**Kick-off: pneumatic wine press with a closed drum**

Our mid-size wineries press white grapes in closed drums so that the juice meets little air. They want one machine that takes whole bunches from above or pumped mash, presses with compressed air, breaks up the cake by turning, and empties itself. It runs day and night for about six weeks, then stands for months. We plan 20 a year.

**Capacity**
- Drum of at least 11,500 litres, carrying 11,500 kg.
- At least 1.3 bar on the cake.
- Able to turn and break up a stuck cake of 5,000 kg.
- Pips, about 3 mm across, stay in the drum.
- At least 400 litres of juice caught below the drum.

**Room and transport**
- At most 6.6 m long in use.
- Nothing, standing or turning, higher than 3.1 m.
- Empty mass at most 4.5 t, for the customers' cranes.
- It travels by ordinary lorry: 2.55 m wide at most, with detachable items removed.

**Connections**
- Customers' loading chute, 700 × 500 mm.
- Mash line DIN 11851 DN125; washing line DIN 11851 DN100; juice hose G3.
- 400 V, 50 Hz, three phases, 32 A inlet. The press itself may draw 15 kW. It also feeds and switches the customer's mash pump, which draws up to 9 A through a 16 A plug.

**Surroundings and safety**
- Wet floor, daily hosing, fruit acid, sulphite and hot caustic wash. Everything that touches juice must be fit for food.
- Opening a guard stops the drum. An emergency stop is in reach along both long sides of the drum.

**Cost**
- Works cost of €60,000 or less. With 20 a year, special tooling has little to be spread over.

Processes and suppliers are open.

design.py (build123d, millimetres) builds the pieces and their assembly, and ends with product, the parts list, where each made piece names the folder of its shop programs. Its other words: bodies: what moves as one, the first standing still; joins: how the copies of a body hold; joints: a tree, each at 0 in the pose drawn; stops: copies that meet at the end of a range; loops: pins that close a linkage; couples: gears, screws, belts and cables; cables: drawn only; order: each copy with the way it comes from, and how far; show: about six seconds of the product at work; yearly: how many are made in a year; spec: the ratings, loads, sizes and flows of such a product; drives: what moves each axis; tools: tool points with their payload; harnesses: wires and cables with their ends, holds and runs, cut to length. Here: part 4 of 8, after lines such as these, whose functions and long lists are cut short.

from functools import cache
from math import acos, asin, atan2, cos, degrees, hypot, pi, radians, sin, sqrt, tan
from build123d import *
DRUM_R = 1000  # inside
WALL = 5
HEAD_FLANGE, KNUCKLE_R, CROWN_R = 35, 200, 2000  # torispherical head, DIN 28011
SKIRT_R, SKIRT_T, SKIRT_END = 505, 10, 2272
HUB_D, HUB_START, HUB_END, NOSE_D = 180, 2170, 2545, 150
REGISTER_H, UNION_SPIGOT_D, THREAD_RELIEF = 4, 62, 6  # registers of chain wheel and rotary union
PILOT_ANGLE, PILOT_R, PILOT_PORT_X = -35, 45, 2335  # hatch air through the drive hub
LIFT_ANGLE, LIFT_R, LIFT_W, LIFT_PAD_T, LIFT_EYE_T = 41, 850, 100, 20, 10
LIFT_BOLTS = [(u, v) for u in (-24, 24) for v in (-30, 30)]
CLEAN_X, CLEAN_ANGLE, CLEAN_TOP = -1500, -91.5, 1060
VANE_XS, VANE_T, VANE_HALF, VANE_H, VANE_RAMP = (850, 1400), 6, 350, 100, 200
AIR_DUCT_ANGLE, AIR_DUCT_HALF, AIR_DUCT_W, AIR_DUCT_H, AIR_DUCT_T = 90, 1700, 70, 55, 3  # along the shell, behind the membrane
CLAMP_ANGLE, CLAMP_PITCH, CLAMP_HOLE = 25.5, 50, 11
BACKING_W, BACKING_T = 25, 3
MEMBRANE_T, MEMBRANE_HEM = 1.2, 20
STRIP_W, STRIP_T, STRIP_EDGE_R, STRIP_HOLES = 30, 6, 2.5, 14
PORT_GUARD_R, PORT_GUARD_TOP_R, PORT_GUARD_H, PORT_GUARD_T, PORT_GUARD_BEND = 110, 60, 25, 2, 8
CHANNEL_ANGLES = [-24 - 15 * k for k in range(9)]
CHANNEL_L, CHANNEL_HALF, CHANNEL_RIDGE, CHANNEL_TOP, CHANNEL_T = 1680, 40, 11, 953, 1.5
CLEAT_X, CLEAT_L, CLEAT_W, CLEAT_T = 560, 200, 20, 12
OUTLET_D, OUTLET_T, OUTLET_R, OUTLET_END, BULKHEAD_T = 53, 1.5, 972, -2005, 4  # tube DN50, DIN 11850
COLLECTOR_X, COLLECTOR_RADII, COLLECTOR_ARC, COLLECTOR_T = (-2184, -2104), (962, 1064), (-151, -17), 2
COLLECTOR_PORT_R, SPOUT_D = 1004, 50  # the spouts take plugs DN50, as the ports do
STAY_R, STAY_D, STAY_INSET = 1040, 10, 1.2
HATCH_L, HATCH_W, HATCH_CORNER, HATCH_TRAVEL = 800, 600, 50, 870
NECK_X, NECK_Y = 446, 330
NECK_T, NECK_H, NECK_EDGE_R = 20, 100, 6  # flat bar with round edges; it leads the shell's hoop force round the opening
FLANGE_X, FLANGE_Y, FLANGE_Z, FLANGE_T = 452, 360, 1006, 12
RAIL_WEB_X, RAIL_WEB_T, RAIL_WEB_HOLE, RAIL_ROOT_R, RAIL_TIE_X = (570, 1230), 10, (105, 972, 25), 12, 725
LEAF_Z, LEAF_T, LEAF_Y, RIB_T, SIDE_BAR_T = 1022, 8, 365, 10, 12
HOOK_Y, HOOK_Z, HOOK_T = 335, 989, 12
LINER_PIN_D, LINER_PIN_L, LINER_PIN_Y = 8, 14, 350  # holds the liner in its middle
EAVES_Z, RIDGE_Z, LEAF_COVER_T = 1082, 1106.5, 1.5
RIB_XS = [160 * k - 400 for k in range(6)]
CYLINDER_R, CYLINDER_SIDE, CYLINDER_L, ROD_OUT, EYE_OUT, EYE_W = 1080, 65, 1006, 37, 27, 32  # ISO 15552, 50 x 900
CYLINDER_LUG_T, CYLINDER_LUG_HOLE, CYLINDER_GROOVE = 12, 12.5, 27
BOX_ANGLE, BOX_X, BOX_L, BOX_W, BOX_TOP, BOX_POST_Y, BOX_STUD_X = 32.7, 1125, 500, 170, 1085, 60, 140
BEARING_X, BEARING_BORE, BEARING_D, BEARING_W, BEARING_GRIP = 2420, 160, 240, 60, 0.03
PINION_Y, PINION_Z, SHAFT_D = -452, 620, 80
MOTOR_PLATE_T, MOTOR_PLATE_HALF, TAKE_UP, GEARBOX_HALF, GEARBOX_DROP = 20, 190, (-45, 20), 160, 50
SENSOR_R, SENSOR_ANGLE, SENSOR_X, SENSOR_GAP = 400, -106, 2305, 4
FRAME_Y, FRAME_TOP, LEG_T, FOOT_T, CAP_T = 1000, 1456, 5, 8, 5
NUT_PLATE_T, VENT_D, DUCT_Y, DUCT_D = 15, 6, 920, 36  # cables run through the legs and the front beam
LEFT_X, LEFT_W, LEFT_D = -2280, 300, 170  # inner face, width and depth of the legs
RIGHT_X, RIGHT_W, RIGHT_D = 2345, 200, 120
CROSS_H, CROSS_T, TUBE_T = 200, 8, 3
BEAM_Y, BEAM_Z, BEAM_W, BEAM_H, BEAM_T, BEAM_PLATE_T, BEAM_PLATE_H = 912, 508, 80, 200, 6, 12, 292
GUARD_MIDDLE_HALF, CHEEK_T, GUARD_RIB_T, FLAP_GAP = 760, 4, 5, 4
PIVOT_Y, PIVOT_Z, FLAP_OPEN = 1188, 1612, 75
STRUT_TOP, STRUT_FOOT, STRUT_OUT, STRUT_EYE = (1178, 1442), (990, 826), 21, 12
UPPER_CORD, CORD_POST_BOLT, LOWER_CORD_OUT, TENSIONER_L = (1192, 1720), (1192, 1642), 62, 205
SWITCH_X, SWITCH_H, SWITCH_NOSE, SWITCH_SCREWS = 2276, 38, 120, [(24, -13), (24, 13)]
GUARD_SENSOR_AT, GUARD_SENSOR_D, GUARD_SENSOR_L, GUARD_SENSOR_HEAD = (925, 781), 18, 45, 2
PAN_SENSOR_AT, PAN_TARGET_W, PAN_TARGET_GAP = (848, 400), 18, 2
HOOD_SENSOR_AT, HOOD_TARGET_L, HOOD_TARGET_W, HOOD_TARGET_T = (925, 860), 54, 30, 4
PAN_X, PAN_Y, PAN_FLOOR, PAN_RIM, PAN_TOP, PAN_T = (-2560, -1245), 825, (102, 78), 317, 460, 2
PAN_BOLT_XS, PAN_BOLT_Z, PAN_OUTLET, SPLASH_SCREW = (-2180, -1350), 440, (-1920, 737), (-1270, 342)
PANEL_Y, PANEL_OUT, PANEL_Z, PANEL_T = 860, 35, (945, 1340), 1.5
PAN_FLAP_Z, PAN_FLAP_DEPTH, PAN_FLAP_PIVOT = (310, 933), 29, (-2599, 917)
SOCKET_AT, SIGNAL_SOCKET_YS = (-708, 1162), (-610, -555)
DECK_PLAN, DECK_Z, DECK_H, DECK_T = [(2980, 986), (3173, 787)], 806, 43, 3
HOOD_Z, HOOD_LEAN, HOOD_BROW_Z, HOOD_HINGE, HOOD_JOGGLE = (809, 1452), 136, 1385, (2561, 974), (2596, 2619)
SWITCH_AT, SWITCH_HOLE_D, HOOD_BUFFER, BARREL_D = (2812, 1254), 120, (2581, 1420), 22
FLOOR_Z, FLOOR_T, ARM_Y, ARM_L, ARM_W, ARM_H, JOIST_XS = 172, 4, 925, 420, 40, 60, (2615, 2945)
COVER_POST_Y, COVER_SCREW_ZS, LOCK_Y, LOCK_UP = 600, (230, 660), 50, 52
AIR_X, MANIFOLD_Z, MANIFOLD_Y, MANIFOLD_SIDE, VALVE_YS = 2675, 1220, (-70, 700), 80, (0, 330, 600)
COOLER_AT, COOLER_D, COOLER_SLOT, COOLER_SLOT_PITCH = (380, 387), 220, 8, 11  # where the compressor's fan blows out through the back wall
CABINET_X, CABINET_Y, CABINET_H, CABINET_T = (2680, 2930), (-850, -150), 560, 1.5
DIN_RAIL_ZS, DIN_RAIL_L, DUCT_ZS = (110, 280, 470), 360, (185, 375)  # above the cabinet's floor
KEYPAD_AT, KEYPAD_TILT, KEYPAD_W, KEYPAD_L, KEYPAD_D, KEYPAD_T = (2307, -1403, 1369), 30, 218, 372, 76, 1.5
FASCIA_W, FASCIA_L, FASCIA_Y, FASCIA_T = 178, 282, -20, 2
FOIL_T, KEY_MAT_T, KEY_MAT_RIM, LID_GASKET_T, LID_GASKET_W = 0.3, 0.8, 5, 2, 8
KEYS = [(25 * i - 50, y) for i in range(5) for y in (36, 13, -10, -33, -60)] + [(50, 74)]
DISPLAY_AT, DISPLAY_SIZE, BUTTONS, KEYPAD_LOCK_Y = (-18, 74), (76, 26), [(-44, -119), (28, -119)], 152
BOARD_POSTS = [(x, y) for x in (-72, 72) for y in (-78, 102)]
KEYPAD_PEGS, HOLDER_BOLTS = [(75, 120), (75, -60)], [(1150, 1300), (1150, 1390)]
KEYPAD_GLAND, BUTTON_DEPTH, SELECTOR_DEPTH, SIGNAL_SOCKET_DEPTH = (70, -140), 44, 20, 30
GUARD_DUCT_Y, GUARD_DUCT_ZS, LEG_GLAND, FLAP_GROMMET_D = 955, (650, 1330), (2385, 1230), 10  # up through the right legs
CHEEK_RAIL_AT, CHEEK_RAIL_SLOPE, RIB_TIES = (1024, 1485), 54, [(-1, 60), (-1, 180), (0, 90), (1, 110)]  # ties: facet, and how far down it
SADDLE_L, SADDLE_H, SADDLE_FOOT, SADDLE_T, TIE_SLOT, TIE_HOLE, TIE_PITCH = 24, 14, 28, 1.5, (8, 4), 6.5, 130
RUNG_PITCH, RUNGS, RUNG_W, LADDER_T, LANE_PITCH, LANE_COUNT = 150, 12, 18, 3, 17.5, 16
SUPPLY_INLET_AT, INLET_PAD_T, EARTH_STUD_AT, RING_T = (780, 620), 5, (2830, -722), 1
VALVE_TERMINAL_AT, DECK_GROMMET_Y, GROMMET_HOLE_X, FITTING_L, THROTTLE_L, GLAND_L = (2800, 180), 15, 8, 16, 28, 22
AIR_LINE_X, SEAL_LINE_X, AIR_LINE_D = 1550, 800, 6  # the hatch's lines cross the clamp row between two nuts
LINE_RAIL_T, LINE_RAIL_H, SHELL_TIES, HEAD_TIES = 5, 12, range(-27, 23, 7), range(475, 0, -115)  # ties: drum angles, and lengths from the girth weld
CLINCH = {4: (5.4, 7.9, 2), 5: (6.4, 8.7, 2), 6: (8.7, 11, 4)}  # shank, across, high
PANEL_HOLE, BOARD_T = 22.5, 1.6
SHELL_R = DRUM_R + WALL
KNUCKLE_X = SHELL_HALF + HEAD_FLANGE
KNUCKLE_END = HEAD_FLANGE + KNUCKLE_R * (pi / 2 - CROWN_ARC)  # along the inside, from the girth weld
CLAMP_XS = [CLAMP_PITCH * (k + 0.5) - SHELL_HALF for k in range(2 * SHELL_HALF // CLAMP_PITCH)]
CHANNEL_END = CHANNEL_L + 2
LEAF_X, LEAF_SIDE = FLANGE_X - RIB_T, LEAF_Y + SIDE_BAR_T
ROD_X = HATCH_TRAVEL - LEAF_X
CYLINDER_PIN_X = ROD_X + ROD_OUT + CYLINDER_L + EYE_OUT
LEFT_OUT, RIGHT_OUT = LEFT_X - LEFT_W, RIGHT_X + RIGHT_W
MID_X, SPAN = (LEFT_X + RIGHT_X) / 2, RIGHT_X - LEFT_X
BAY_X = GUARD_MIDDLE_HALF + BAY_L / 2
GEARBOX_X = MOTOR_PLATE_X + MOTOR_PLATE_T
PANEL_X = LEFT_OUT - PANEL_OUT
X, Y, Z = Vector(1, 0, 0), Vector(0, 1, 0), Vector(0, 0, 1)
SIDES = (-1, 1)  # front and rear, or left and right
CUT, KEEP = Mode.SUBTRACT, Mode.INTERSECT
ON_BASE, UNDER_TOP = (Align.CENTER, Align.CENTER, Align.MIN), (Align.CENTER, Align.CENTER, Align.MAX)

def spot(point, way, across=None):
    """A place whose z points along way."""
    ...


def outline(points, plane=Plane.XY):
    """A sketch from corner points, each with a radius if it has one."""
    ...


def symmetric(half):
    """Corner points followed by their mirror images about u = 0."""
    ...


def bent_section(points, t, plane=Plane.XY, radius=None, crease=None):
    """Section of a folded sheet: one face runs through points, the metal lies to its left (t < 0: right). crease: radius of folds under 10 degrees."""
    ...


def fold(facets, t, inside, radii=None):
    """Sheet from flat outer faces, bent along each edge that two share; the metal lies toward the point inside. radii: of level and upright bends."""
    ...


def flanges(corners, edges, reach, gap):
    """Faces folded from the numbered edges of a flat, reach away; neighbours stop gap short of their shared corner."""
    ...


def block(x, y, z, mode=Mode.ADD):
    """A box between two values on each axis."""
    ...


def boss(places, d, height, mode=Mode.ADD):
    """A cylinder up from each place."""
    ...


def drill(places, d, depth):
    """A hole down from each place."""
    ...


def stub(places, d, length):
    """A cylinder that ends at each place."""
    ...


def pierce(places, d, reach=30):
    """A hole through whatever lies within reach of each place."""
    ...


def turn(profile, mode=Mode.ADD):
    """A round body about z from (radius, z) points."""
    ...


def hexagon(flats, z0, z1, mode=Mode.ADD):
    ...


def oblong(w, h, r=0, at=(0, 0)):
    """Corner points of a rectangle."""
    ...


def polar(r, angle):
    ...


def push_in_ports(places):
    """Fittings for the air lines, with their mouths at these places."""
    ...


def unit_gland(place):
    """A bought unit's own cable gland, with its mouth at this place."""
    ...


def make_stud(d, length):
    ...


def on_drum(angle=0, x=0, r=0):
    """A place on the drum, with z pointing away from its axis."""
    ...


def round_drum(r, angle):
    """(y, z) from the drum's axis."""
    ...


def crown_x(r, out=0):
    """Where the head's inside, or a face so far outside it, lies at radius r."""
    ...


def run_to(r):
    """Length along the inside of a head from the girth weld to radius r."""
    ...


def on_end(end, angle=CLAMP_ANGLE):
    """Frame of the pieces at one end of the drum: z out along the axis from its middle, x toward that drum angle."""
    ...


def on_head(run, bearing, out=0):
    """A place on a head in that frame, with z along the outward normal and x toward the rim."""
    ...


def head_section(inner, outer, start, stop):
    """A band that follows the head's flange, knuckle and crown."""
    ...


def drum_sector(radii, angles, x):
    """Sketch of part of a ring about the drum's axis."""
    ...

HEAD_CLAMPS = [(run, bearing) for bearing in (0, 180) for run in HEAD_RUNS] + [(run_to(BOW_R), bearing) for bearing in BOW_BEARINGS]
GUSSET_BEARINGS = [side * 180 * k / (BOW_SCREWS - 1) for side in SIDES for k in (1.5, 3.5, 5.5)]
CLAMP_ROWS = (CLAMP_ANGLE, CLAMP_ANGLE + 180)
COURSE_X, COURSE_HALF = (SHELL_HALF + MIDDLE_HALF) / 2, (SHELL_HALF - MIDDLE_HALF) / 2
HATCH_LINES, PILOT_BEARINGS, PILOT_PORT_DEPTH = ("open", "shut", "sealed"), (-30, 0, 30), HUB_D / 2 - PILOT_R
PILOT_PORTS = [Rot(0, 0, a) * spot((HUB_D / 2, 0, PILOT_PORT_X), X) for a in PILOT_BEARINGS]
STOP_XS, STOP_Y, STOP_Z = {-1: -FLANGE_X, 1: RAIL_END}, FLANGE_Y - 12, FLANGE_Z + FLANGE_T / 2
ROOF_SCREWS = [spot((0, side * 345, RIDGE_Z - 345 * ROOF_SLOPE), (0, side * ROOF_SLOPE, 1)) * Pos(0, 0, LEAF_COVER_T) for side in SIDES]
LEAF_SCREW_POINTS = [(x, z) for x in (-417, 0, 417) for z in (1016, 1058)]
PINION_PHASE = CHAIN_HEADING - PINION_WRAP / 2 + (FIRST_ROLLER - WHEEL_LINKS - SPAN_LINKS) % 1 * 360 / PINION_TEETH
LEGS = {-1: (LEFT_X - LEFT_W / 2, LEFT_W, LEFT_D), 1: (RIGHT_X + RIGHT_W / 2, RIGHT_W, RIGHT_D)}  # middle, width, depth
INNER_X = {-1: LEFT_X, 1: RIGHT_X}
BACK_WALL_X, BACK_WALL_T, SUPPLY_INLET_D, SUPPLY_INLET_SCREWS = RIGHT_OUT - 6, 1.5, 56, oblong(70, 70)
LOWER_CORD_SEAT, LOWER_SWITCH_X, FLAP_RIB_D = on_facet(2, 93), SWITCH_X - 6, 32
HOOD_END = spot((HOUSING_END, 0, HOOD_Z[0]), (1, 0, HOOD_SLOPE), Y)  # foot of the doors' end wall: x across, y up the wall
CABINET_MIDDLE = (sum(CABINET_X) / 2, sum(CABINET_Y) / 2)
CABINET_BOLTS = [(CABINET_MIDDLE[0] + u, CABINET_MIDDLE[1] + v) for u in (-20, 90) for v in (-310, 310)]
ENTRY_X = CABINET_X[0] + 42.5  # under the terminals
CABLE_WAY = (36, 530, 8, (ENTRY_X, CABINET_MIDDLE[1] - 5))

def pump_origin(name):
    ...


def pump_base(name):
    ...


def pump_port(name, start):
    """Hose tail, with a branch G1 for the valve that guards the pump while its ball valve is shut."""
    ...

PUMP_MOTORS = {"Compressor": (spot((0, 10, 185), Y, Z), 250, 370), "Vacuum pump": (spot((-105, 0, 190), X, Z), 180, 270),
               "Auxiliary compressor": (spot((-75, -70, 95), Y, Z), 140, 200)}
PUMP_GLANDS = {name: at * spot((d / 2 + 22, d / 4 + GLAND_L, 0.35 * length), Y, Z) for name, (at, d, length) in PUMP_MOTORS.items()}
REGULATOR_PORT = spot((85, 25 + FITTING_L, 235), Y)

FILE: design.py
def pump_motor(name):
    """Finned case, fan cowl and terminal box."""
    at, d, length = PUMP_MOTORS[name]
    boss([at], d - 20, length)
    with Locations(*[at * Rot(0, 0, 22.5 * k) * Pos(0, 0, 0.4 * length) for k in range(8)]):
        Box(d - 2, 4, 0.6 * length)
    boss([at * Pos(0, 0, 0.7 * length)], d, 0.3 * length)
    with Locations(at * Pos(d / 2 + 5, 0, 0.35 * length)):
        Box(70, 0.5 * d, 0.5 * d)
    unit_gland(PUMP_GLANDS[name])


def make_compressor():
    with BuildPart() as part:
        pump_base("Compressor")
        block((-80, 80), (-230, 230), (8, 80))
        boss([spot((0, -250, 185), Y)], 320, 260)
        boss([spot((0, -370, 185), Y)], 170, 120)  # intake filter
        boss([spot((-7, -20, 362), X)], 54, 14)  # lifting eye
        pierce([spot((0, -20, 362), X)], 30, 7)
        boss([spot(Vector(BACK_WALL_X + 4, *COOLER_AT) - pump_origin("Compressor"), X)], COOLER_D, 160)  # aftercooler, and outlet of the cooling air
        pump_motor("Compressor")
        pump_port("Compressor", 200)
    return part.part


def make_vacuum_pump():
    with BuildPart() as part:
        pump_base("Vacuum pump")
        block((-120, 100), (-70, 70), (8, 120))
        revolve(outline([(-235, 190), (-235, 362, 30), (-105, 362, 30), (-105, 190)], Plane.XZ), Axis((0, 0, 190), X))  # side channel
        pump_motor("Vacuum pump")
        pump_port("Vacuum pump", 200)
    return part.part


def make_auxiliary_compressor():
    with BuildPart() as part:
        pump_base("Auxiliary compressor")
        block((-110, 110), (-100, 100), (8, 50))
        revolve(outline([(-130, 100), (-130, 180, 40), (130, 180, 40), (130, 100)], Plane.YZ.offset(85)), Axis((85, 0, 100), Y))  # receiver
        pump_motor("Auxiliary compressor")
        block((-125, -25), (-130, -70), (40, 230))  # crankcase and cylinder
        boss([(85, 0, 170)], 50, 90)  # filter regulator
        push_in_ports([REGULATOR_PORT])
    return part.part


VALVE_TERMINAL, VALVE_TERMINAL_BOLTS = Pos(*VALVE_TERMINAL_AT, DECK_Z), [(-34, -60), (34, 60)]
TERMINAL_OUTLETS = {name: Pos(0, 24 * k - 60, 60 + FITTING_L) for k, name in enumerate(("suction", *HATCH_LINES, "inlet", "vent"))}
TERMINAL_SUPPLY, TERMINAL_SOCKET = spot((12, -75 - FITTING_L, 40), -Y), spot((-12, -89, 40), -Y, X)


def make_valve_terminal():
    """Three pilot valves for the air valves, the hatch's 5/3 valve, and the pressure switch on its line "sealed"."""
    with BuildPart() as part:
        extrude(outline(oblong(88, 150, 5)), 8)
        block((-24, 24), (-75, 75), (8, 60))
        for y in (-48, 0, 24, 48):
            block((-24, 24), (y - 0.5, y + 0.5), (25, 60), CUT)  # between the valves
        push_in_ports([*TERMINAL_OUTLETS.values(), TERMINAL_SUPPLY])
        stub([TERMINAL_SOCKET], 12, 14)
        pierce(VALVE_TERMINAL_BOLTS, 6.6)
    return part.part


@cache
def make_air_fitting(thread_d, length):
    with BuildPart() as part:
        turn([(2, -6), (thread_d / 2, -6), (thread_d / 2, 0), (AIR_LINE_D, 0), (AIR_LINE_D, length), (2, length)])
        hexagon(round(thread_d + 3.5), 0, length - 8)
        pierce([(0, 0)], AIR_LINE_D - 2)
    return part.part


# ======================================================================== Electrics
CABINET_W, CABINET_D = CABINET_Y[1] - CABINET_Y[0], CABINET_X[1] - CABINET_X[0]
PLATE_T = 2.5
ON_PLATE = spot((CABINET_X[0] + 20 + PLATE_T, CABINET_MIDDLE[1], DECK_Z), X, Y)  # the mounting plate's face: x across, y up
PLATE_SCREWS = [(u, v) for u in (-300, 300) for v in (50, CABINET_H - 50)]
RAIL_U, CONTROLLER_AT, CONTROLLER_SIZE, STANDOFF_L = -95, (205, 345), (140, 200), 8
TERMINAL_PITCH, TERMINALS, COLUMN_PITCH, POLE_PITCH, COMB_PIN_D, COMB_PIN_L = 7.5, 45, 45, 12, 5, 12
DUCT_W, DUCT_H, DUCT_SKIRT, DUCT_CATCH = 40, 60, 7, 0.5
COLUMNS = [COLUMN_PITCH * (k - 2.5) for k in range(7)]  # from the rails' middle: compressor, vacuum pump, feed pump, auxiliary compressor, drum, control
RELAY_COLUMN, DECK_PITCH = COLUMNS[0] - COLUMN_PITCH, 7
LOW_TIER, HIGH_TIER = 20, 48  # control wires lie near the plate, power wires cross above them
# Width, height and depth of what clips on the rails
RAIL_DEVICES = {"Terminal row": (TERMINALS * TERMINAL_PITCH, 56, 48), "Contactor": (44.6, 78, 92), "Reversing contactor": (134.6, 78, 92), "Safety relay": (44.6, 96, 118),
                "Motor breaker": (44.6, 90, 84), "Control breaker": (36, 90, 84), "Power supply": (40, 96, 112)}
BUSBAR_FEED = spot((COLUMNS[0] - 35, 0, 65), Z, Y)
COILS = ["COMPRESSOR", "VACUUM", "FEED", "AUXILIARY", "FORWARD", "REVERSE"]
# Use, place, turn and nets of the boards' plugs
CONTROLLER_SOCKETS = {"J1": ("cabinet", (-62, 30), 90, ["VIN", "GND", "+24V", "+24S", "+24S", *COILS]),
                      "J2": ("keypad", (-44, -92), 0, ["+24V", "GND", "A", "B"]),
                      "J3": ("overfill", (-22, -92), 0, ["+24V", "FULL"]),
                      "J4": ("pan level", (-4, -92), 0, ["+24V", "LEVEL"]),
                      "J5": ("valves", (36, -92), 0, ["+24V", "INLET", "VENT", "SUCTION", "+24S", "OPEN", "SHUT", "SEALED"]),
                      "J6": ("pressure", (62, 40), 90, ["+24V", "PRESSURE"]),
                      "J7": ("drum sensor", (62, 70), 90, ["+24V", "GND", "POSITION"])}
KEYPAD_SOCKETS = {"J1": ("link", (-52, -76), 0, ["VIN", "GND", "A", "B"]), "J2": ("start", (55, -76), 0, ["START", "GND"]), "J3": ("selector", (52, 100), 0, ["SELECT", "GND"])}
SENSOR_GLANDS = [spot((CABINET_X[0] + 110, CABINET_Y[1], DECK_Z + CONTROLLER_AT[1] + CONTROLLER_SOCKETS[ref][1][1]), Y) for ref in ("J6", "J7")]
CABINET, CABINET_DOOR = (Pos(x, CABINET_MIDDLE[1], DECK_Z) for x in CABINET_X)
CABINET_STUD, DOOR_STUD = spot((CABINET_D - 60, CABINET_W / 2 - CABINET_T - 4, 200), -Y, -Z), spot((14 - CABINET_T, CABINET_W / 2 - 80, 200), -X, -Z)
RAIL_SCREWS = [(RAIL_U + side * (DIN_RAIL_L / 2 - 12), z) for z in DIN_RAIL_ZS + DUCT_ZS for side in SIDES]
CONTROLLER_POSTS = oblong(CONTROLLER_SIZE[0] - 12, CONTROLLER_SIZE[1] - 12)
MAIN_SWITCH = spot((SWITCH_AT[0], CABINET_Y[0], SWITCH_AT[1]), -Y, X)
MAIN_SWITCH_SCREWS = [(-29, -29), (29, 29)]


def earth_stud(seat):
    stub([seat], 12, 4)
    boss([seat], 6, 12)


def make_cabinet():
    home = CABINET.inverse()
    studs = [home * ON_PLATE * Pos(*p, -PLATE_T) for p in PLATE_SCREWS]
    with BuildPart() as part:
        block((0, CABINET_D), (-CABINET_W / 2, CABINET_W / 2), (0, CABINET_H))
        block((CABINET_T, CABINET_D - CABINET_T), (CABINET_T - CABINET_W / 2, CABINET_W / 2 - CABINET_T), (CABINET_T, CABINET_H - CABINET_T), CUT)
        block((CABINET_T, CABINET_D), (20 - CABINET_W / 2, CABINET_W / 2 - 20), (20, CABINET_H - 20), CUT)
        boss([stud * Pos(0, 0, -19) for stud in studs], 14, 19)
        drill(studs, 6, 14)
        for z in (80, CABINET_H - 140):  # lift-off hinges
            block((CABINET_D - 12, CABINET_D + 16), (CABINET_W / 2, CABINET_W / 2 + 16), (z - 10, z))
            boss([(CABINET_D + 8, CABINET_W / 2 + 8, z)], 6, 60)
        with Locations(home * MAIN_SWITCH):
            Box(47, 47, 10, mode=CUT)
        pierce([home * MAIN_SWITCH * Pos(*p) for p in MAIN_SWITCH_SCREWS], 4, 5)
        pierce([home * Pos(*p, DECK_Z) for p in CABINET_BOLTS], 7, 5)
        extrude(home * outline(oblong(*CABLE_WAY), Plane.XY.offset(DECK_Z)), CABINET_T, mode=CUT)
        pierce([home * at for at in SENSOR_GLANDS], 12, 5)
        earth_stud(CABINET_STUD)
    return part.part


def make_cabinet_door():
    with BuildPart() as part:
        block((0.05, 18), (1 - CABINET_W / 2, CABINET_W / 2 - 4), (4, CABINET_H - 4))
        block((0, 18 - CABINET_T), (4 - CABINET_W / 2, CABINET_W / 2 - 7), (7, CABINET_H - 7), CUT)
        for z in (80, CABINET_H - 140):
            block((5, 14), (CABINET_W / 2 - 5, CABINET_W / 2 + 8), (z + 0.1, z + 59.9))
            boss([(8, CABINET_W / 2 + 8, z + 0.1)], 14, 59.8)
            boss([(8, CABINET_W / 2 + 8, z)], 6.1, 60, CUT)
        boss([spot((18, 45 - CABINET_W / 2, CABINET_H / 2), X)], 28, 6)  # lock
        earth_stud(DOOR_STUD)
    return part.part


def make_mounting_plate():
    with BuildPart() as part:
        extrude(outline(oblong(CABINET_W - 60, CABINET_H - 60, 6, (0, CABINET_H / 2))), -PLATE_T)
        pierce(PLATE_SCREWS, 7)
        pierce(RAIL_SCREWS, 5)  # M5
        pierce([(CONTROLLER_AT[0] + u, CONTROLLER_AT[1] + v) for u, v in CONTROLLER_POSTS], 4.2)
    return part.part


def make_din_rail():
    """Top-hat rail 35 x 7.5, EN 60715."""
    with BuildPart() as part:
        extrude(outline(symmetric([(0, 0), (13.5, 0), (13.5, 6.5), (17.5, 6.5), (17.5, 7.5), (12.5, 7.5), (12.5, 1)])[1:], Plane.YZ), DIN_RAIL_L / 2, both=True)
        pierce([(u - RAIL_U, 0) for u, _ in RAIL_SCREWS[:2]], 5.5)
    return part.part


def make_wiring_duct():
    with BuildPart() as part:
        Box(DIN_RAIL_L, DUCT_W, DUCT_H, align=ON_BASE)
        block((-DIN_RAIL_L / 2, DIN_RAIL_L / 2), (1.5 - DUCT_W / 2, DUCT_W / 2 - 1.5), (1, DUCT_H), CUT)
        with Locations((0, 0, 10)), GridLocations(COLUMN_PITCH / 2, 0, 15, 1):
            Box(12, DUCT_W, DUCT_H, align=ON_BASE, mode=CUT)
        for side in SIDES:  # grooves for the cover's catches
            block((-DIN_RAIL_L / 2, DIN_RAIL_L / 2), (side * (DUCT_W / 2 - DUCT_CATCH - 0.1), side * DUCT_W), (DUCT_H - DUCT_SKIRT - 3, DUCT_H - DUCT_SKIRT), CUT)
        pierce([(u - RAIL_U, 0) for u, _ in RAIL_SCREWS[:2]], 5.5)
    return part.part


def make_duct_cover():
    with BuildPart() as part:
        wall, tip = DUCT_W / 2, -DUCT_SKIRT - 2
        half = [(wall + 1.2, 1.2), (wall + 1.2, tip), (wall + 0.3, tip), (wall - DUCT_CATCH, -DUCT_SKIRT), (wall, -DUCT_SKIRT), (wall, 0)]
        extrude(outline(symmetric(half), Plane.YZ), DIN_RAIL_L / 2, both=True)
    return part.part


def in_row(count, pitch):
    return [pitch * (k - (count - 1) / 2) for k in range(count)]


def make_busbar():
    """Three-phase comb with its feeder terminal; y = 0 on the breakers' upper face."""
    feed = BUSBAR_FEED.position
    with BuildPart() as part:
        block((feed.X, COLUMNS[5] + 18), (0, 13), (HIGH_TIER - 11, HIGH_TIER + 10))
        block((feed.X - 12, feed.X + 12), (-17, 17), (25, feed.Z))
        for column, count in zip(COLUMNS, (3, 3, 3, 3, 3, 2)):
            stub([spot((column + u, 0, HIGH_TIER), Y) for u in in_row(count, POLE_PITCH)], COMB_PIN_D + 0.04, COMB_PIN_L)
    return part.part


def terminal(n):
    """Place of a terminal along the rail, counted from the middle one."""
    return n * TERMINAL_PITCH


# Place along the rails and diameter of the cables that come up through the cabinet's floor
ENTRIES = {"supply": (terminal(-20), 14.8), "frame earth": (terminal(-17), 4.8), "compressor": (terminal(-14.5), 11.4), "vacuum pump": (terminal(-8.5), 8),
           "feed pump": (terminal(-2.5), 9.6), "auxiliary compressor": (terminal(3.5), 8), "drum motor": (terminal(9.5), 8),
           **{f"cord {k + 1}": (terminal(12.5 + 2 * k), 5.7) for k in range(4)}, "guards": (terminal(0.5), 5.7), "keypad": (200, 7.3),
           **{use: (CONTROLLER_AT[0] - RAIL_U + at[0], d) for (use, at, *_), d in ((CONTROLLER_SOCKETS[ref], d) for ref, d in (("J3", 5.6), ("J4", 5.6), ("J5", 6.3)))}}
ENTRY_H = 8


def make_cable_entry():
    length, width, r, at = CABLE_WAY
    with BuildPart() as part:
        extrude(outline(oblong(length + 0.2, width + 0.2, r, at)), CABINET_T)
        extrude(outline(oblong(length + 16, width + 16, 2 * r, at), Plane.XY.offset(CABINET_T)), ENTRY_H - CABINET_T)
        for u, d in ENTRIES.values():
            pierce([(ENTRY_X, CABINET_MIDDLE[1] + RAIL_U + u)], d)
    return part.part


RUNG_YS = [RUNG_PITCH * (k - (RUNGS - 1) / 2) for k in range(RUNGS)]

def make_cable_ladder():
    """Welded under the deck's joists; the cables are tied to its rungs."""
    span, middle = JOIST_XS[1] - JOIST_XS[0], sum(JOIST_XS) / 2
    with BuildPart() as part:
        with BuildSketch(), Locations((middle, 0)):
            RectangleRounded(span, 2 * RUNG_YS[-1] + RUNG_W, 5)
            with GridLocations(0, RUNG_PITCH, 1, RUNGS - 1):
                RectangleRounded(span - ARM_W + 4, RUNG_PITCH - RUNG_W, 5, mode=CUT)
            with GridLocations(LANE_PITCH, RUNG_PITCH, LANE_COUNT + 1, RUNGS):
                SlotOverall(12, 7, mode=CUT)
        extrude(amount=-LADDER_T)
    return part.part


def tie_mount(ties):
    """Welded by its foot; the cable lies along its back. x = 0 at the first tie."""
    section = bent_section([(-SADDLE_T / 2, SADDLE_H), (-SADDLE_T / 2, 0), (SADDLE_FOOT, 0)], SADDLE_T, Plane.YZ.offset(-SADDLE_L / 2))
    extrude(section, SADDLE_L + (ties - 1) * TIE_PITCH)
    for k in range(ties):
        extrude(outline(oblong(*TIE_SLOT, 1.5, (k * TIE_PITCH, SADDLE_H - 4.5)), Plane.XZ), SADDLE_T, both=True, mode=CUT)


def make_tie_saddle():
    with BuildPart() as part:
        tie_mount(1)
    return part.part


def make_tie_rail():
    with BuildPart() as part:
        tie_mount(2)
    return part.part


def make_shell_line_rail():
    """The hatch's air lines are tied along its back."""
    with BuildPart() as part:
        extrude(drum_sector((SHELL_R, SHELL_R + LINE_RAIL_H), (SHELL_TIES[0] - 1, SHELL_TIES[-1] + 1), 0), LINE_RAIL_T / 2, both=True)
        pierce([spot((0, *round_drum(SHELL_R + 2, angle)), X) for angle in SHELL_TIES], TIE_SLOT[0])
    return part.part


def make_head_line_rail():
    with BuildPart() as part:
        extrude(head_section(WALL, WALL + LINE_RAIL_H, 0, HEAD_TIES[0] + HEAD_TIES[-1]), LINE_RAIL_T / 2, both=True)
        pierce([spot(on_head(run, 0, WALL + 2).position, Y) for run in HEAD_TIES], TIE_SLOT[0])
    return part.part


@cache
def make_grommet(hole, bore, length):
    with BuildPart() as part:
        turn([(bore / 2, -length), (hole / 2 + 0.1, -length), (hole / 2 + 0.1, 0), (hole / 2 + 3, 0), (hole / 2 + 2, 2), (bore / 2, 2)])
    return part.part


def make_deck_grommet():
    """Grips the valve terminal's cable and its air supply."""
    with BuildPart() as part:
        add(make_grommet(DUCT_D, 0, 2 * DECK_T))
        pierce([(-GROMMET_HOLE_X, 0)], ENTRIES["valves"][1])
        pierce([(GROMMET_HOLE_X, 0)], AIR_LINE_D)
    return part.part


@cache
def make_gland(d, bore):
    with BuildPart() as part:
        turn([(bore / 2, -8), (d / 2, -8), (d / 2, 5.5), (d / 2 + 2.4, 5.5), (d / 2 + 2.4, 0.75 * d + 7), (d / 2, 0.75 * d + 13), (bore / 2, 0.75 * d + 13)])
        hexagon(d + 3, 0, 3.5)
        pierce([(0, 0)], bore)
    return part.part


def make_gland_nut():
    with BuildPart() as part:
        hexagon(19, 0, 3)
        pierce([(0, 0)], 16)
    return part.part


SUPPLY_INLET_GLAND = spot((0, 0, -40 - GLAND_L), -Z, X)


def make_supply_inlet():
    """IEC 60309, 32 A, 3P + N + PE: shroud 63.4 with five pins on a circle of 30.3; terminal cover behind the flange."""
    with BuildPart() as part:
        extrude(outline(oblong(85, 85, 8)), 7)
        turn([(0, -40), (SUPPLY_INLET_D / 2, -40), (SUPPLY_INLET_D / 2, 7), (31.7, 7), (31.7, 60), (27.7, 60), (27.7, 14), (0, 14)])
        boss([polar(15.15, 72 * k) for k in range(1, 5)], 6, 58)
        boss([polar(15.15, 0)], 8, 59)
        unit_gland(SUPPLY_INLET_GLAND)
        pierce(SUPPLY_INLET_SCREWS, 5.5)
    return part.part


def rail_device(name, screws):
    """Switchgear that clips on the rail, with its terminal screws sunk in both shoulders; z = 0 on the mounting plate. Gives the middle of its front."""
    width, height, depth = RAIL_DEVICES[name]
    nose, shoulder = min(22.5, height / 2 - 12), 0.7 * depth
    half = [(17.5, 7.5), (17.5, 6.5), (16.9, 6.5), (17.9, 3), (height / 2, 3), (height / 2, shoulder), (nose, shoulder), (nose, depth)]
    extrude(outline(symmetric(half), Plane.YZ), width / 2, both=True)
    drill([(u, side * (height / 2 - 6), shoulder) for u in screws for side in SIDES], 5, 4)
    return Pos(0, 0, depth)


def breaker(name, count):
    """The comb's pins plug into spring sockets in its upper face."""
    front = rail_device(name, in_row(count, POLE_PITCH))
    drill([spot((u, RAIL_DEVICES[name][1] / 2, HIGH_TIER), Y) for u in in_row(count, POLE_PITCH)], COMB_PIN_D, COMB_PIN_L + 1)
    return front


def make_terminal_row():
    with BuildPart() as part:
        rail_device("Terminal row", in_row(TERMINALS, TERMINAL_PITCH))
    return part.part


def make_contactor():
    with BuildPart() as part:
        rail_device("Contactor", in_row(3, POLE_PITCH))
    return part.part


def make_reversing_contactor():
    """Forward, reverse and line contactor, sold linked: either the pair or the line contactor alone stops the drum."""
    with BuildPart() as part:
        front = rail_device("Reversing contactor", [column + u for column in in_row(3, COLUMN_PITCH) for u in in_row(3, POLE_PITCH)])
        with Locations(front * Pos(-COLUMN_PITCH / 2, 0)):
            Box(14, 30, 6)  # mechanical interlock
    return part.part


def make_safety_relay():
    with BuildPart() as part:
        rail_device("Safety relay", in_row(6, 6))
    return part.part


def make_motor_breaker():
    with BuildPart() as part:
        with Locations(breaker("Motor breaker", 3)):  # rotary handle
            Cylinder(14, 3, align=ON_BASE)
            Box(6, 26, 12, align=ON_BASE)
    return part.part


def make_control_breaker():
    with BuildPart() as part:
        with Locations(breaker("Control breaker", 2)):  # toggle
            Box(28, 8, 9, align=ON_BASE)
    return part.part


def make_power_supply():
    with BuildPart() as part:
        rail_device("Power supply", in_row(4, TERMINAL_PITCH))
    return part.part


def make_controller_board():
    with BuildPart() as part:
        extrude(outline(oblong(*CONTROLLER_SIZE)), BOARD_T)
        pierce(CONTROLLER_POSTS, 3.2)
    return part.part


def make_main_switch():
    with BuildPart() as part:
        extrude(outline(oblong(72, 72, 6)), 5)
        Box(46, 46, 62, align=UNDER_TOP)
        pierce(MAIN_SWITCH_SCREWS, 4.5)
        drill([(0, 0, 5)], 10.1, 30)
    return part.part


def make_main_switch_knob():
    with BuildPart() as part:
        turn([(0, -24.9), (5, -24.9), (5, 5.1), (33, 5.1), (32, 20), (0, 20)])
        extrude(outline(oblong(60, 14, 5), Plane.XY.offset(20)), 16)
    return part.part


KEYPAD = Pos(KEYPAD_AT) * Rot(90 - KEYPAD_TILT, 0, 0)  # middle of the lid's face: x to the right, y up the slope
LID_SCREWS = [spot((0, side * KEYPAD_L / 2, -13), Y * side) for side in SIDES]
KEY_SIZE, BOARD_Z, KEYPAD_BOARD_EDGE = (19, 16), FASCIA_T - STANDOFF_L, oblong(156, 192, at=(0, 12))


def make_keypad_case():
    """Its four corners are welded shut, and its rim presses into the lid's gasket."""
    back = [(*p, -KEYPAD_D) for p in oblong(KEYPAD_W - 2 * KEYPAD_T - 0.6, KEYPAD_L - 2 * KEYPAD_T)]
    with BuildPart() as part:
        fold([back, *flanges(back, range(4), Z * (KEYPAD_D - 2 * KEYPAD_T), 2)], KEYPAD_T, (0, 0, 0))
        pierce([(*p, -KEYPAD_D) for p in KEYPAD_PEGS], 8.3, 5)
        pierce([(*KEYPAD_GLAND, -KEYPAD_D)], 16.2, 5)
        pierce(LID_SCREWS, CLINCH[4][0], 8)
    return part.part


def make_keypad_lid():
    face = [(*p, 0) for p in oblong(KEYPAD_W, KEYPAD_L)]
    with BuildPart() as part:
        fold([face, *flanges(face, range(4), -Z * 24, 2)], KEYPAD_T, (0, 0, -KEYPAD_D))
        extrude(outline(oblong(FASCIA_W - 16, FASCIA_L - 16, 4, (0, FASCIA_Y))), -KEYPAD_T, mode=CUT)
        pierce([(0, KEYPAD_LOCK_Y)], PANEL_HOLE, 5)
        pierce(LID_SCREWS, 4.5, 5)
    return part.part


def make_keypad_fascia():
    with BuildPart() as part:
        with BuildSketch():
            with Locations((0, FASCIA_Y)):
                RectangleRounded(FASCIA_W, FASCIA_L, 3)
            with Locations(*KEYS):
                RectangleRounded(KEY_SIZE[0] + 0.6, KEY_SIZE[1] + 0.6, 3.3, mode=CUT)
            with Locations(DISPLAY_AT):
                Rectangle(DISPLAY_SIZE[0] + 0.6, DISPLAY_SIZE[1] + 0.6, mode=CUT)
        extrude(amount=FASCIA_T)
        pierce(BUTTONS, PANEL_HOLE)
        pierce(BOARD_POSTS, 4.2)
    return part.part


def make_keypad_foil():
    """One skin of polyester, glued over the whole fascia: it seals keys and display, and is the display's window."""
    with BuildPart() as part:
        extrude(outline(oblong(FASCIA_W, FASCIA_L, 3, (0, FASCIA_Y))), FOIL_T)
        pierce(BUTTONS, PANEL_HOLE)
    return part.part


def make_key_mat():
    """All keys on one web behind the fascia; each stands 0.2 over a tact switch of the board."""
    (left, top), (right, bottom), (_, last) = KEYS[0], KEYS[-2], KEYS[-1]
    u, v = (size / 2 + KEY_MAT_RIM for size in KEY_SIZE)
    edge = [(left - u, bottom - v), (right + u, bottom - v), (right + u, last + v), (right - u, last + v), (right - u, top + v), (left - u, top + v)]
    with BuildPart() as part:
        extrude(outline([(*p, 3) for p in edge]), -KEY_MAT_T)
        with BuildSketch(), Locations(*KEYS):
            RectangleRounded(*KEY_SIZE, 3)
        extrude(amount=FASCIA_T)
    return part.part


def make_lid_gasket():
    w, h = (size - 2 * KEYPAD_T - 0.6 for size in (KEYPAD_W, KEYPAD_L))
    with BuildPart() as part:
        extrude(outline(oblong(w, h, 2)), LID_GASKET_T)
        extrude(outline(oblong(w - 2 * LID_GASKET_W, h - 2 * LID_GASKET_W, 2)), LID_GASKET_T, mode=CUT)
    return part.part


def make_display():
    """It stands 3 clear of the board, on its pin header and a ledge."""
    (w, h), clear = DISPLAY_SIZE, 3
    with BuildPart() as part:
        block((-w / 2, w / 2), (-h / 2, h / 2), (clear, FASCIA_T - BOARD_Z))
        with Locations(*[(0, side * (h / 2 - 2)) for side in SIDES]):
            Box(41, 2.5, clear, align=ON_BASE)
    return part.part


def make_keypad_board():
    with BuildPart() as part:
        extrude(outline(KEYPAD_BOARD_EDGE), BOARD_T)
        pierce(BOARD_POSTS, 3.2)
    return part.part


def make_keypad_lock():
    with BuildPart() as part:
        turn([(0, -SELECTOR_DEPTH), (11, -SELECTOR_DEPTH), (11, 0), (14, 0), (13, 8), (0, 8)])
        extrude(outline(symmetric([(12, 8), (20, 30, 8)]), Plane.YZ), 4, both=True)
    return part.part


def make_keypad_holder():
    low, high = ((KEYPAD * Pos(RIGHT_X - KEYPAD_AT[0], v, -KEYPAD_D)).position for v in (-100, 150))
    (y, z0), (_, z1) = HOLDER_BOLTS
    arm = [low, high, (RIGHT_X, 20 - y, z1 + 20), (RIGHT_X, 20 - y, z0 - 30)]
    with BuildPart() as part:
        fold([arm, *flanges(arm, [0], X * 66, 0)], 4, (RIGHT_OUT, -FRAME_Y, z0))
        pierce([spot((RIGHT_X, -y, z), X) for y, z in HOLDER_BOLTS], 6.6)
        pierce([KEYPAD * Pos(*p, -KEYPAD_D) for p in KEYPAD_PEGS], 8, 6)
    return part.part


def make_keypad_peg():
    return make_stud(8, 24)


# ======================================================================== Where each copy stands
def on_side(side, x=0):
    """Frame of the rear side (1), or turned round for the front (-1)."""
    return Pos(x, 0, 0) * Rot(0, 0, 90 - 90 * side)


def cheek_face(end, inward=0):
    return INNER_X[end] - end * (CHEEK_T + inward)


def bay_point(side, end, point, inward=0, way=None):
    """A place at (y, z) of a guard bay, so far from its cheek's inner face; z points away from the cheek."""
    return spot((cheek_face(end, inward), side * point[0], point[1]), way or X * -end, X if way else None)


def strut_eye(side, end, here, there):
    return bay_point(side, end, here, STRUT_OUT + STRUT_EYE / 2, (0, side * (there[0] - here[0]), there[1] - here[1]))


def on_rail(k, us):
    return [ON_PLATE * Pos(RAIL_U + u, DIN_RAIL_ZS[k]) for u in us]


HOME, OVER = Location(), Rot(180, 0, 0)
DRUM, LEAF = on_drum(), on_drum(0, HATCH_TRAVEL)
CORNERS = [(side, end) for side in SIDES for end in SIDES]  # front left, front right, rear left, rear right
BEARINGS = [on_end(end, 0) * Pos(0, 0, BEARING_X) for end in SIDES]
LIFT_PADS = [on_end(end, LIFT_ANGLE) * on_head(run_to(LIFT_R), 0, WALL) for end in SIDES]
VANES = [on_drum(2, end * x) * Rot(0, 0, 45 * end) for end in SIDES for x in VANE_XS]
CYLINDER = on_drum(CLAMP_ANGLE, 0, CYLINDER_R)
VALVE_BOX = on_drum(BOX_ANGLE, BOX_X)
HATCH_STOPS = [DRUM * on_side(end, x) * Pos(0, side * STOP_Y * end, STOP_Z) for end, x in STOP_XS.items() for side in SIDES]
WHEEL, UNION = on_end(1, PILOT_ANGLE) * Pos(0, 0, SKIRT_END), on_end(1, PILOT_ANGLE) * Pos(0, 0, HUB_END)
PINION = spot((SKIRT_END, PINION_Y, PINION_Z), X, (0, *polar(1, PINION_PHASE)))
JACK = spot((GEARBOX_X + 25, PINION_Y + GEARBOX_HALF, PINION_Z), Y, X)
PIVOTS = [spot((x, side * PIVOT_Y, PIVOT_Z), X * way) for side, end in CORNERS for x, way in ((cheek_face(end), -end), (MID_X + end * GUARD_MIDDLE_HALF, end))]
BAYS = [on_side(side, MID_X + end * BAY_X) for side, end in CORNERS]
CORD_LUGS = [on_side(side, cheek_face(-1, FLAP_GAP + 3)) * LOWER_CORD_SEAT for side in SIDES]
LOWER_SWITCHES = [on_side(side, LOWER_SWITCH_X) * LOWER_CORD_SEAT * spot((0, SWITCH_H / 2, LOWER_CORD_OUT), -Y, X * side) for side in SIDES]
CORD_SWITCHES = [spot((SWITCH_X, side * (UPPER_CORD[0] - SWITCH_H / 2), UPPER_CORD[1]), Y * side, X) for side in SIDES] + LOWER_SWITCHES
TENSIONERS = [bay_point(side, -1, UPPER_CORD, -CHEEK_T) for side in SIDES] + [spot((lug * Pos(0, 0, LOWER_CORD_OUT)).position + X * 2, X) for lug in CORD_LUGS]
SOCKET = spot((PANEL_X, *SOCKET_AT), -X, -Y)
SPLASH_SCREWS = [spot((SPLASH_SCREW[0], side * PAN_Y, SPLASH_SCREW[1]), Y * side) for side in SIDES]
PAN_FLAP_PINS = [spot((PAN_FLAP_PIVOT[0], side * PANEL_Y, PAN_FLAP_PIVOT[1]), Y * side) for side in SIDES]
SIGNAL_SOCKETS = [spot((PANEL_X, y, SOCKET_AT[1]), -X) for y in SIGNAL_SOCKET_YS]
HOOD_LOCKS = [HOOD_END * Pos(side * LOCK_Y, LOCK_UP, 0) for side in SIDES]
HINGES = [Pos(HOOD_HINGE[0], side * HOOD_HINGE[1], 0) for side in SIDES]
ARM_ZS = (FLOOR_Z - FLOOR_T - ARM_H / 2, DECK_Z - DECK_T - ARM_H / 2)
CLAMP_GRIP = MEMBRANE_T + STRIP_T
LADDER_Z = DECK_Z - DECK_T - ARM_H
SUPPLY_INLET = spot((BACK_WALL_X - BACK_WALL_T - INLET_PAD_T, *SUPPLY_INLET_AT), -X, -Z)
EARTH_SEATS = [spot((*EARTH_STUD_AT, DECK_Z - DECK_T), -Z, -X), CABINET * CABINET_STUD, CABINET_DOOR * DOOR_STUD]  # x: the way that the wire leaves
KEYPAD_GLANDS = [spot((LEG_GLAND[0], -FRAME_Y, LEG_GLAND[1]), -Y), KEYPAD * Pos(*KEYPAD_GLAND, -KEYPAD_D) * OVER]
GUARD_SENSORS = [bay_point(side, end, GUARD_SENSOR_AT) for side, end in CORNERS] + [
    spot((LEFT_OUT, *PAN_SENSOR_AT), -X), *[spot((RIGHT_OUT, side * HOOD_SENSOR_AT[0], HOOD_SENSOR_AT[1]), X) for side in SIDES]]
GROMMETS = {**{("beam", side): spot((RIGHT_OUT, side * DUCT_Y, BEAM_Z), X) for side in SIDES}, "left leg": spot((LEGS[-1][0], LEFT_D - FRAME_Y, SOCKET_AT[1]), Y),
            **{("leg", side): spot((RIGHT_OUT, side * GUARD_DUCT_Y, GUARD_DUCT_ZS[0]), X) for side in SIDES}}
SADDLES = {  # what each is welded to, and its place, with x along the cable
    "disc": ("Right disc", WHEEL * Pos(207, 0, REGISTER_H)),
    "hatch lines": ("Manifold", spot((AIR_X + MANIFOLD_SIDE / 2, 130, MANIFOLD_Z), X, Z)),
    "drum sensor": ("Manifold", spot((AIR_X - MANIFOLD_SIDE / 2, -20, SENSOR_GLANDS[1].position.Z), -X, -Y)),
    "left end": ("Left cross head", spot((LEGS[-1][0] - 45, sum(SIGNAL_SOCKET_YS) / 2, FRAME_TOP - CROSS_H), -Z, -X)),
}
TIE_RAILS = {
    "rail post": ("Rail post-1", DRUM * spot((RAIL_TIE_X, RAIL_WEB_T - NECK_Y, SHELL_R - SADDLE_FOOT), Y, -X)),
    **{f"{name} cheek": (f"Guard cheek-{3 + side}", on_side(side, cheek_face(1)) * spot((0, *CHEEK_RAIL_AT), X * -side, (0, *polar(1, CHEEK_RAIL_SLOPE))))
       for name, side in zip(("front", "rear"), SIDES)},
    "transmitter": ("Manifold", spot((AIR_X - MANIFOLD_SIDE / 2, TIE_PITCH - 20, SENSOR_GLANDS[0].position.Z), -X, -Y)),
    "cross head": ("Right cross head", spot((RIGHT_OUT - 45, 305, FRAME_TOP), Z, -Y)),
}
TIE_MOUNTS = SADDLES | TIE_RAILS

PLACES = {
    # Drum
    "Middle course": [DRUM],
    "Left course": [on_drum(0, -COURSE_X)],
    "Right course": [on_drum(0, COURSE_X)],
    "Left head": [on_end(-1)],
    "Right head": [on_end(1)],
    "Inlet hub": [on_end(-1)],
    "Drive hub": [on_end(1, PILOT_ANGLE)],
    "Gusset": [on_end(end) * Rot(0, 0, a) for end in SIDES for a in GUSSET_BEARINGS],
    "Skirt": [on_end(end, PILOT_ANGLE + 180) for end in SIDES],
    "Left disc": [on_end(-1, PILOT_ANGLE) * Pos(0, 0, SKIRT_END)],
    "Right disc": [WHEEL],
    "Shell line rail": [on_drum(0, AIR_LINE_X)],
    "Head line rail": [on_end(1, PILOT_ANGLE)],
    "Sensor target": [on_drum(SENSOR_ANGLE + a, SKIRT_END + REGISTER_H, SENSOR_R) * Rot(0, -90, 0) for a in (0, 180 + CHANNEL_ANGLES[4])],
    "Lifting pad": LIFT_PADS,
    "Lifting eye": [pad * Pos(0, 0, LIFT_PAD_T) for pad in LIFT_PADS],
    "Lifting eye bolt": [pad * Pos(*p, LIFT_PAD_T + LIFT_EYE_T) for pad in LIFT_PADS for p in LIFT_BOLTS],
    "Cleaning port": [on_drum(CLEAN_ANGLE, CLEAN_X, CLEAN_TOP)],
    "Cleaning gasket": [on_drum(CLEAN_ANGLE, CLEAN_X, CLEAN_TOP)],
    "Cleaning cap": [on_drum(CLEAN_ANGLE, CLEAN_X, CLEAN_TOP)],
    "Vane": VANES,
    "Vane rod": VANES,
    "Port guard": [on_end(1) * Pos(0, 0, crown_x(PORT_GUARD_R))],
    "Air duct": [on_drum(AIR_DUCT_ANGLE)],
    "Air duct cap": [on_drum(AIR_DUCT_ANGLE, -AIR_DUCT_HALF - AIR_DUCT_T)],
    "Air duct mouth": [on_drum(AIR_DUCT_ANGLE, AIR_DUCT_HALF)],
    "Air pipe": [on_end(1, AIR_DUCT_ANGLE)],
    # Membrane
    "Backing strip": [on_drum(row, 0, SHELL_R) for row in CLAMP_ROWS],
    "Shell cap nut": [on_drum(row, x, SHELL_R + BACKING_T) for row in CLAMP_ROWS for x in CLAMP_XS],
    "Head cap nut": [on_end(end) * on_head(*clamp, WALL) for end in SIDES for clamp in HEAD_CLAMPS],
    "Membrane body": [on_drum(CLAMP_ANGLE)],
    "Left membrane end": [on_end(-1)],
    "Right membrane end": [on_end(1)],
    "Membrane tongue": [on_end(1)],
    "Head hem": [on_end(end, row) for end in SIDES for row in CLAMP_ROWS],
    "Bow hem": [on_end(end) for end in SIDES],
    "Clamp strip": [on_drum(row, x + (STRIP_HOLES - 1) * CLAMP_PITCH / 2, DRUM_R - MEMBRANE_T) for row in CLAMP_ROWS for x in CLAMP_XS[::STRIP_HOLES]],
    "Head strip": [on_end(end, row) for end in SIDES for row in CLAMP_ROWS],
    "Clamp bow": [on_end(end) for end in SIDES],
    "Shell clamp screw": [on_drum(row, x, DRUM_R - CLAMP_GRIP) * OVER for row in CLAMP_ROWS for x in CLAMP_XS],
    "Head clamp screw": [on_end(end) * on_head(run, a, -CLAMP_GRIP - 0.19 * (HEAD_FLANGE < run < KNUCKLE_END)) * OVER for end in SIDES for run, a in HEAD_CLAMPS],
    # Channels and collector
    "Drain channel": [on_drum(a, end * (CHANNEL_END / 2)) for a in CHANNEL_ANGLES for end in SIDES],
    "Channel cleat": [on_drum(a, end * CHANNEL_END / 2 + k * CLEAT_X, sqrt(DRUM_R ** 2 - (CLEAT_W / 2) ** 2)) for a in CHANNEL_ANGLES for end, k in CORNERS],
    "Channel screw": [on_drum(a, end * CHANNEL_END / 2 + k * CLEAT_X, CHANNEL_TOP) * OVER for a in CHANNEL_ANGLES for end, k in CORNERS],
    "Channel nose": [on_drum(a, CHANNEL_END) for a in CHANNEL_ANGLES],
    "Channel bulkhead": [on_drum(a, -CHANNEL_END) for a in CHANNEL_ANGLES],
    "Outlet pipe": [on_drum(a, OUTLET_END, OUTLET_R) * Rot(0, 90, 0) for a in CHANNEL_ANGLES],
    "Outlet sleeve": [on_drum(a, OUTLET_END, OUTLET_R) for a in CHANNEL_ANGLES],
    "Sleeve clip": [on_drum(a, x, r) * spot((0, 0, 0), X, Y) for x, r in ((OUTLET_END + 13, OUTLET_R), (COLLECTOR_X[1] + 20, COLLECTOR_PORT_R)) for a in CHANNEL_ANGLES],
    "Collector stub": [on_drum(a, COLLECTOR_X[1], COLLECTOR_PORT_R) * Rot(0, 90, 0) for a in CHANNEL_ANGLES],
    "Collector wall": [on_drum(0, COLLECTOR_X[0]), on_drum(0, COLLECTOR_X[1] - COLLECTOR_T)],
    "Collector inner band": [on_drum(0, sum(COLLECTOR_X) / 2)],
    "Collector outer band": [on_drum(0, sum(COLLECTOR_X) / 2)],
    "Collector cap": [on_drum(a, sum(COLLECTOR_X) / 2, sum(COLLECTOR_RADII) / 2) * Pos(0, -k * COLLECTOR_T / 2, 0) for k, a in zip(SIDES, COLLECTOR_ARC)],
    "Collector stay": [on_drum(a - k * STAY_INSET, COLLECTOR_X[1], STAY_R) for k, a in zip(SIDES, COLLECTOR_ARC)],
    "Stay pad": [on_drum(a - k * STAY_INSET, -KNUCKLE_X, DRUM_R - KNUCKLE_R) * spot((0, 0, 0), Z - X, Y) for k, a in zip(SIDES, COLLECTOR_ARC)],
    "Channel plug": [on_drum(a, COLLECTOR_X[0], COLLECTOR_PORT_R) * Rot(0, -90, 0) for a in CHANNEL_ANGLES],
    # Hatch
    "Neck side": [DRUM * Pos(0, side * (NECK_Y - NECK_T / 2), SHELL_R - NECK_H / 2) for side in SIDES],
    "Neck end": [on_drum(0, end * (NECK_X - NECK_T / 2), SHELL_R - NECK_H / 2) for end in SIDES],
    "Hatch doubler": [DRUM],
    "Hatch flange": [DRUM],
    "Hatch seal": [DRUM],
    "Rail post": [DRUM * on_side(side, sum(RAIL_WEB_X) / 2) for side in SIDES],
    "Hatch stop": HATCH_STOPS,
    "Hatch stop screw": [stop * spot((10, 0, 0), X) for stop in HATCH_STOPS],
    "Leaf plate": [LEAF * Pos(0, 0, LEAF_Z)],
    "Leaf rib": [LEAF * Pos(x, 0, 0) for x in RIB_XS],
    "Leaf end": [LEAF * Pos(LEAF_X, 0, 0)],
    "Leaf drive end": [LEAF * Pos(-FLANGE_X, 0, 0)],
    "Leaf side bar": [LEAF * on_side(side) for side in SIDES],
    "Leaf hook": [LEAF * on_side(side) for side in SIDES],
    "Slide liner": [LEAF * on_side(side) for side in SIDES],
    "Liner pin": [LEAF * Pos(0, side * LINER_PIN_Y, HOOK_Z) for side in SIDES],
    "Leaf cover": [LEAF],
    "Leaf roof screw": [LEAF * Pos(x, 0, 0) * screw for screw in ROOF_SCREWS for x in RIB_XS],
    "Leaf side screw": [LEAF * spot((x, side * (LEAF_SIDE + LEAF_COVER_T), z), Y * side) for side in SIDES for x, z in LEAF_SCREW_POINTS],
    "Hatch cylinder": [CYLINDER * Pos(ROD_X + ROD_OUT, 0, 0)],
    "Hatch piston rod": [CYLINDER * spot((ROD_X, 0, 0), -X)],
    "Rod nut": [CYLINDER * spot((ROD_X - RIB_T, 0, 0), -X)],
    "Cylinder lug": [CYLINDER * Pos(CYLINDER_PIN_X, side * (EYE_W + CYLINDER_LUG_T) / 2, 0) for side in SIDES],
    "Cylinder bolt": [CYLINDER * spot((CYLINDER_PIN_X, -EYE_W / 2 - CYLINDER_LUG_T, 0), -Y)],
    "Cylinder nut": [CYLINDER * spot((CYLINDER_PIN_X, EYE_W / 2 + CYLINDER_LUG_T, 0), Y)],
    "Valve box base": [VALVE_BOX * Pos(0, 0, SHELL_R)],
    "Valve box post": [VALVE_BOX * Pos(0, side * BOX_POST_Y, BOX_TOP - 1.5) for side in SIDES],
    "Valve box cover": [VALVE_BOX * Pos(0, 0, BOX_TOP)],
    "Valve box screw": [VALVE_BOX * Pos(0, side * BOX_POST_Y, BOX_TOP) for side in SIDES],
    "Valve block stud": [VALVE_BOX * Pos(end * BOX_STUD_X, 0, SHELL_R + 3) * OVER for end in SIDES],
    "Hatch valve block": [VALVE_BOX * Pos(0, 0, SHELL_R + 3)],
    "Valve block nut": [VALVE_BOX * Pos(end * BOX_STUD_X, 0, SHELL_R + 17) for end in SIDES],
    "Hub fitting": [on_end(1, PILOT_ANGLE) * port for port in PILOT_PORTS],
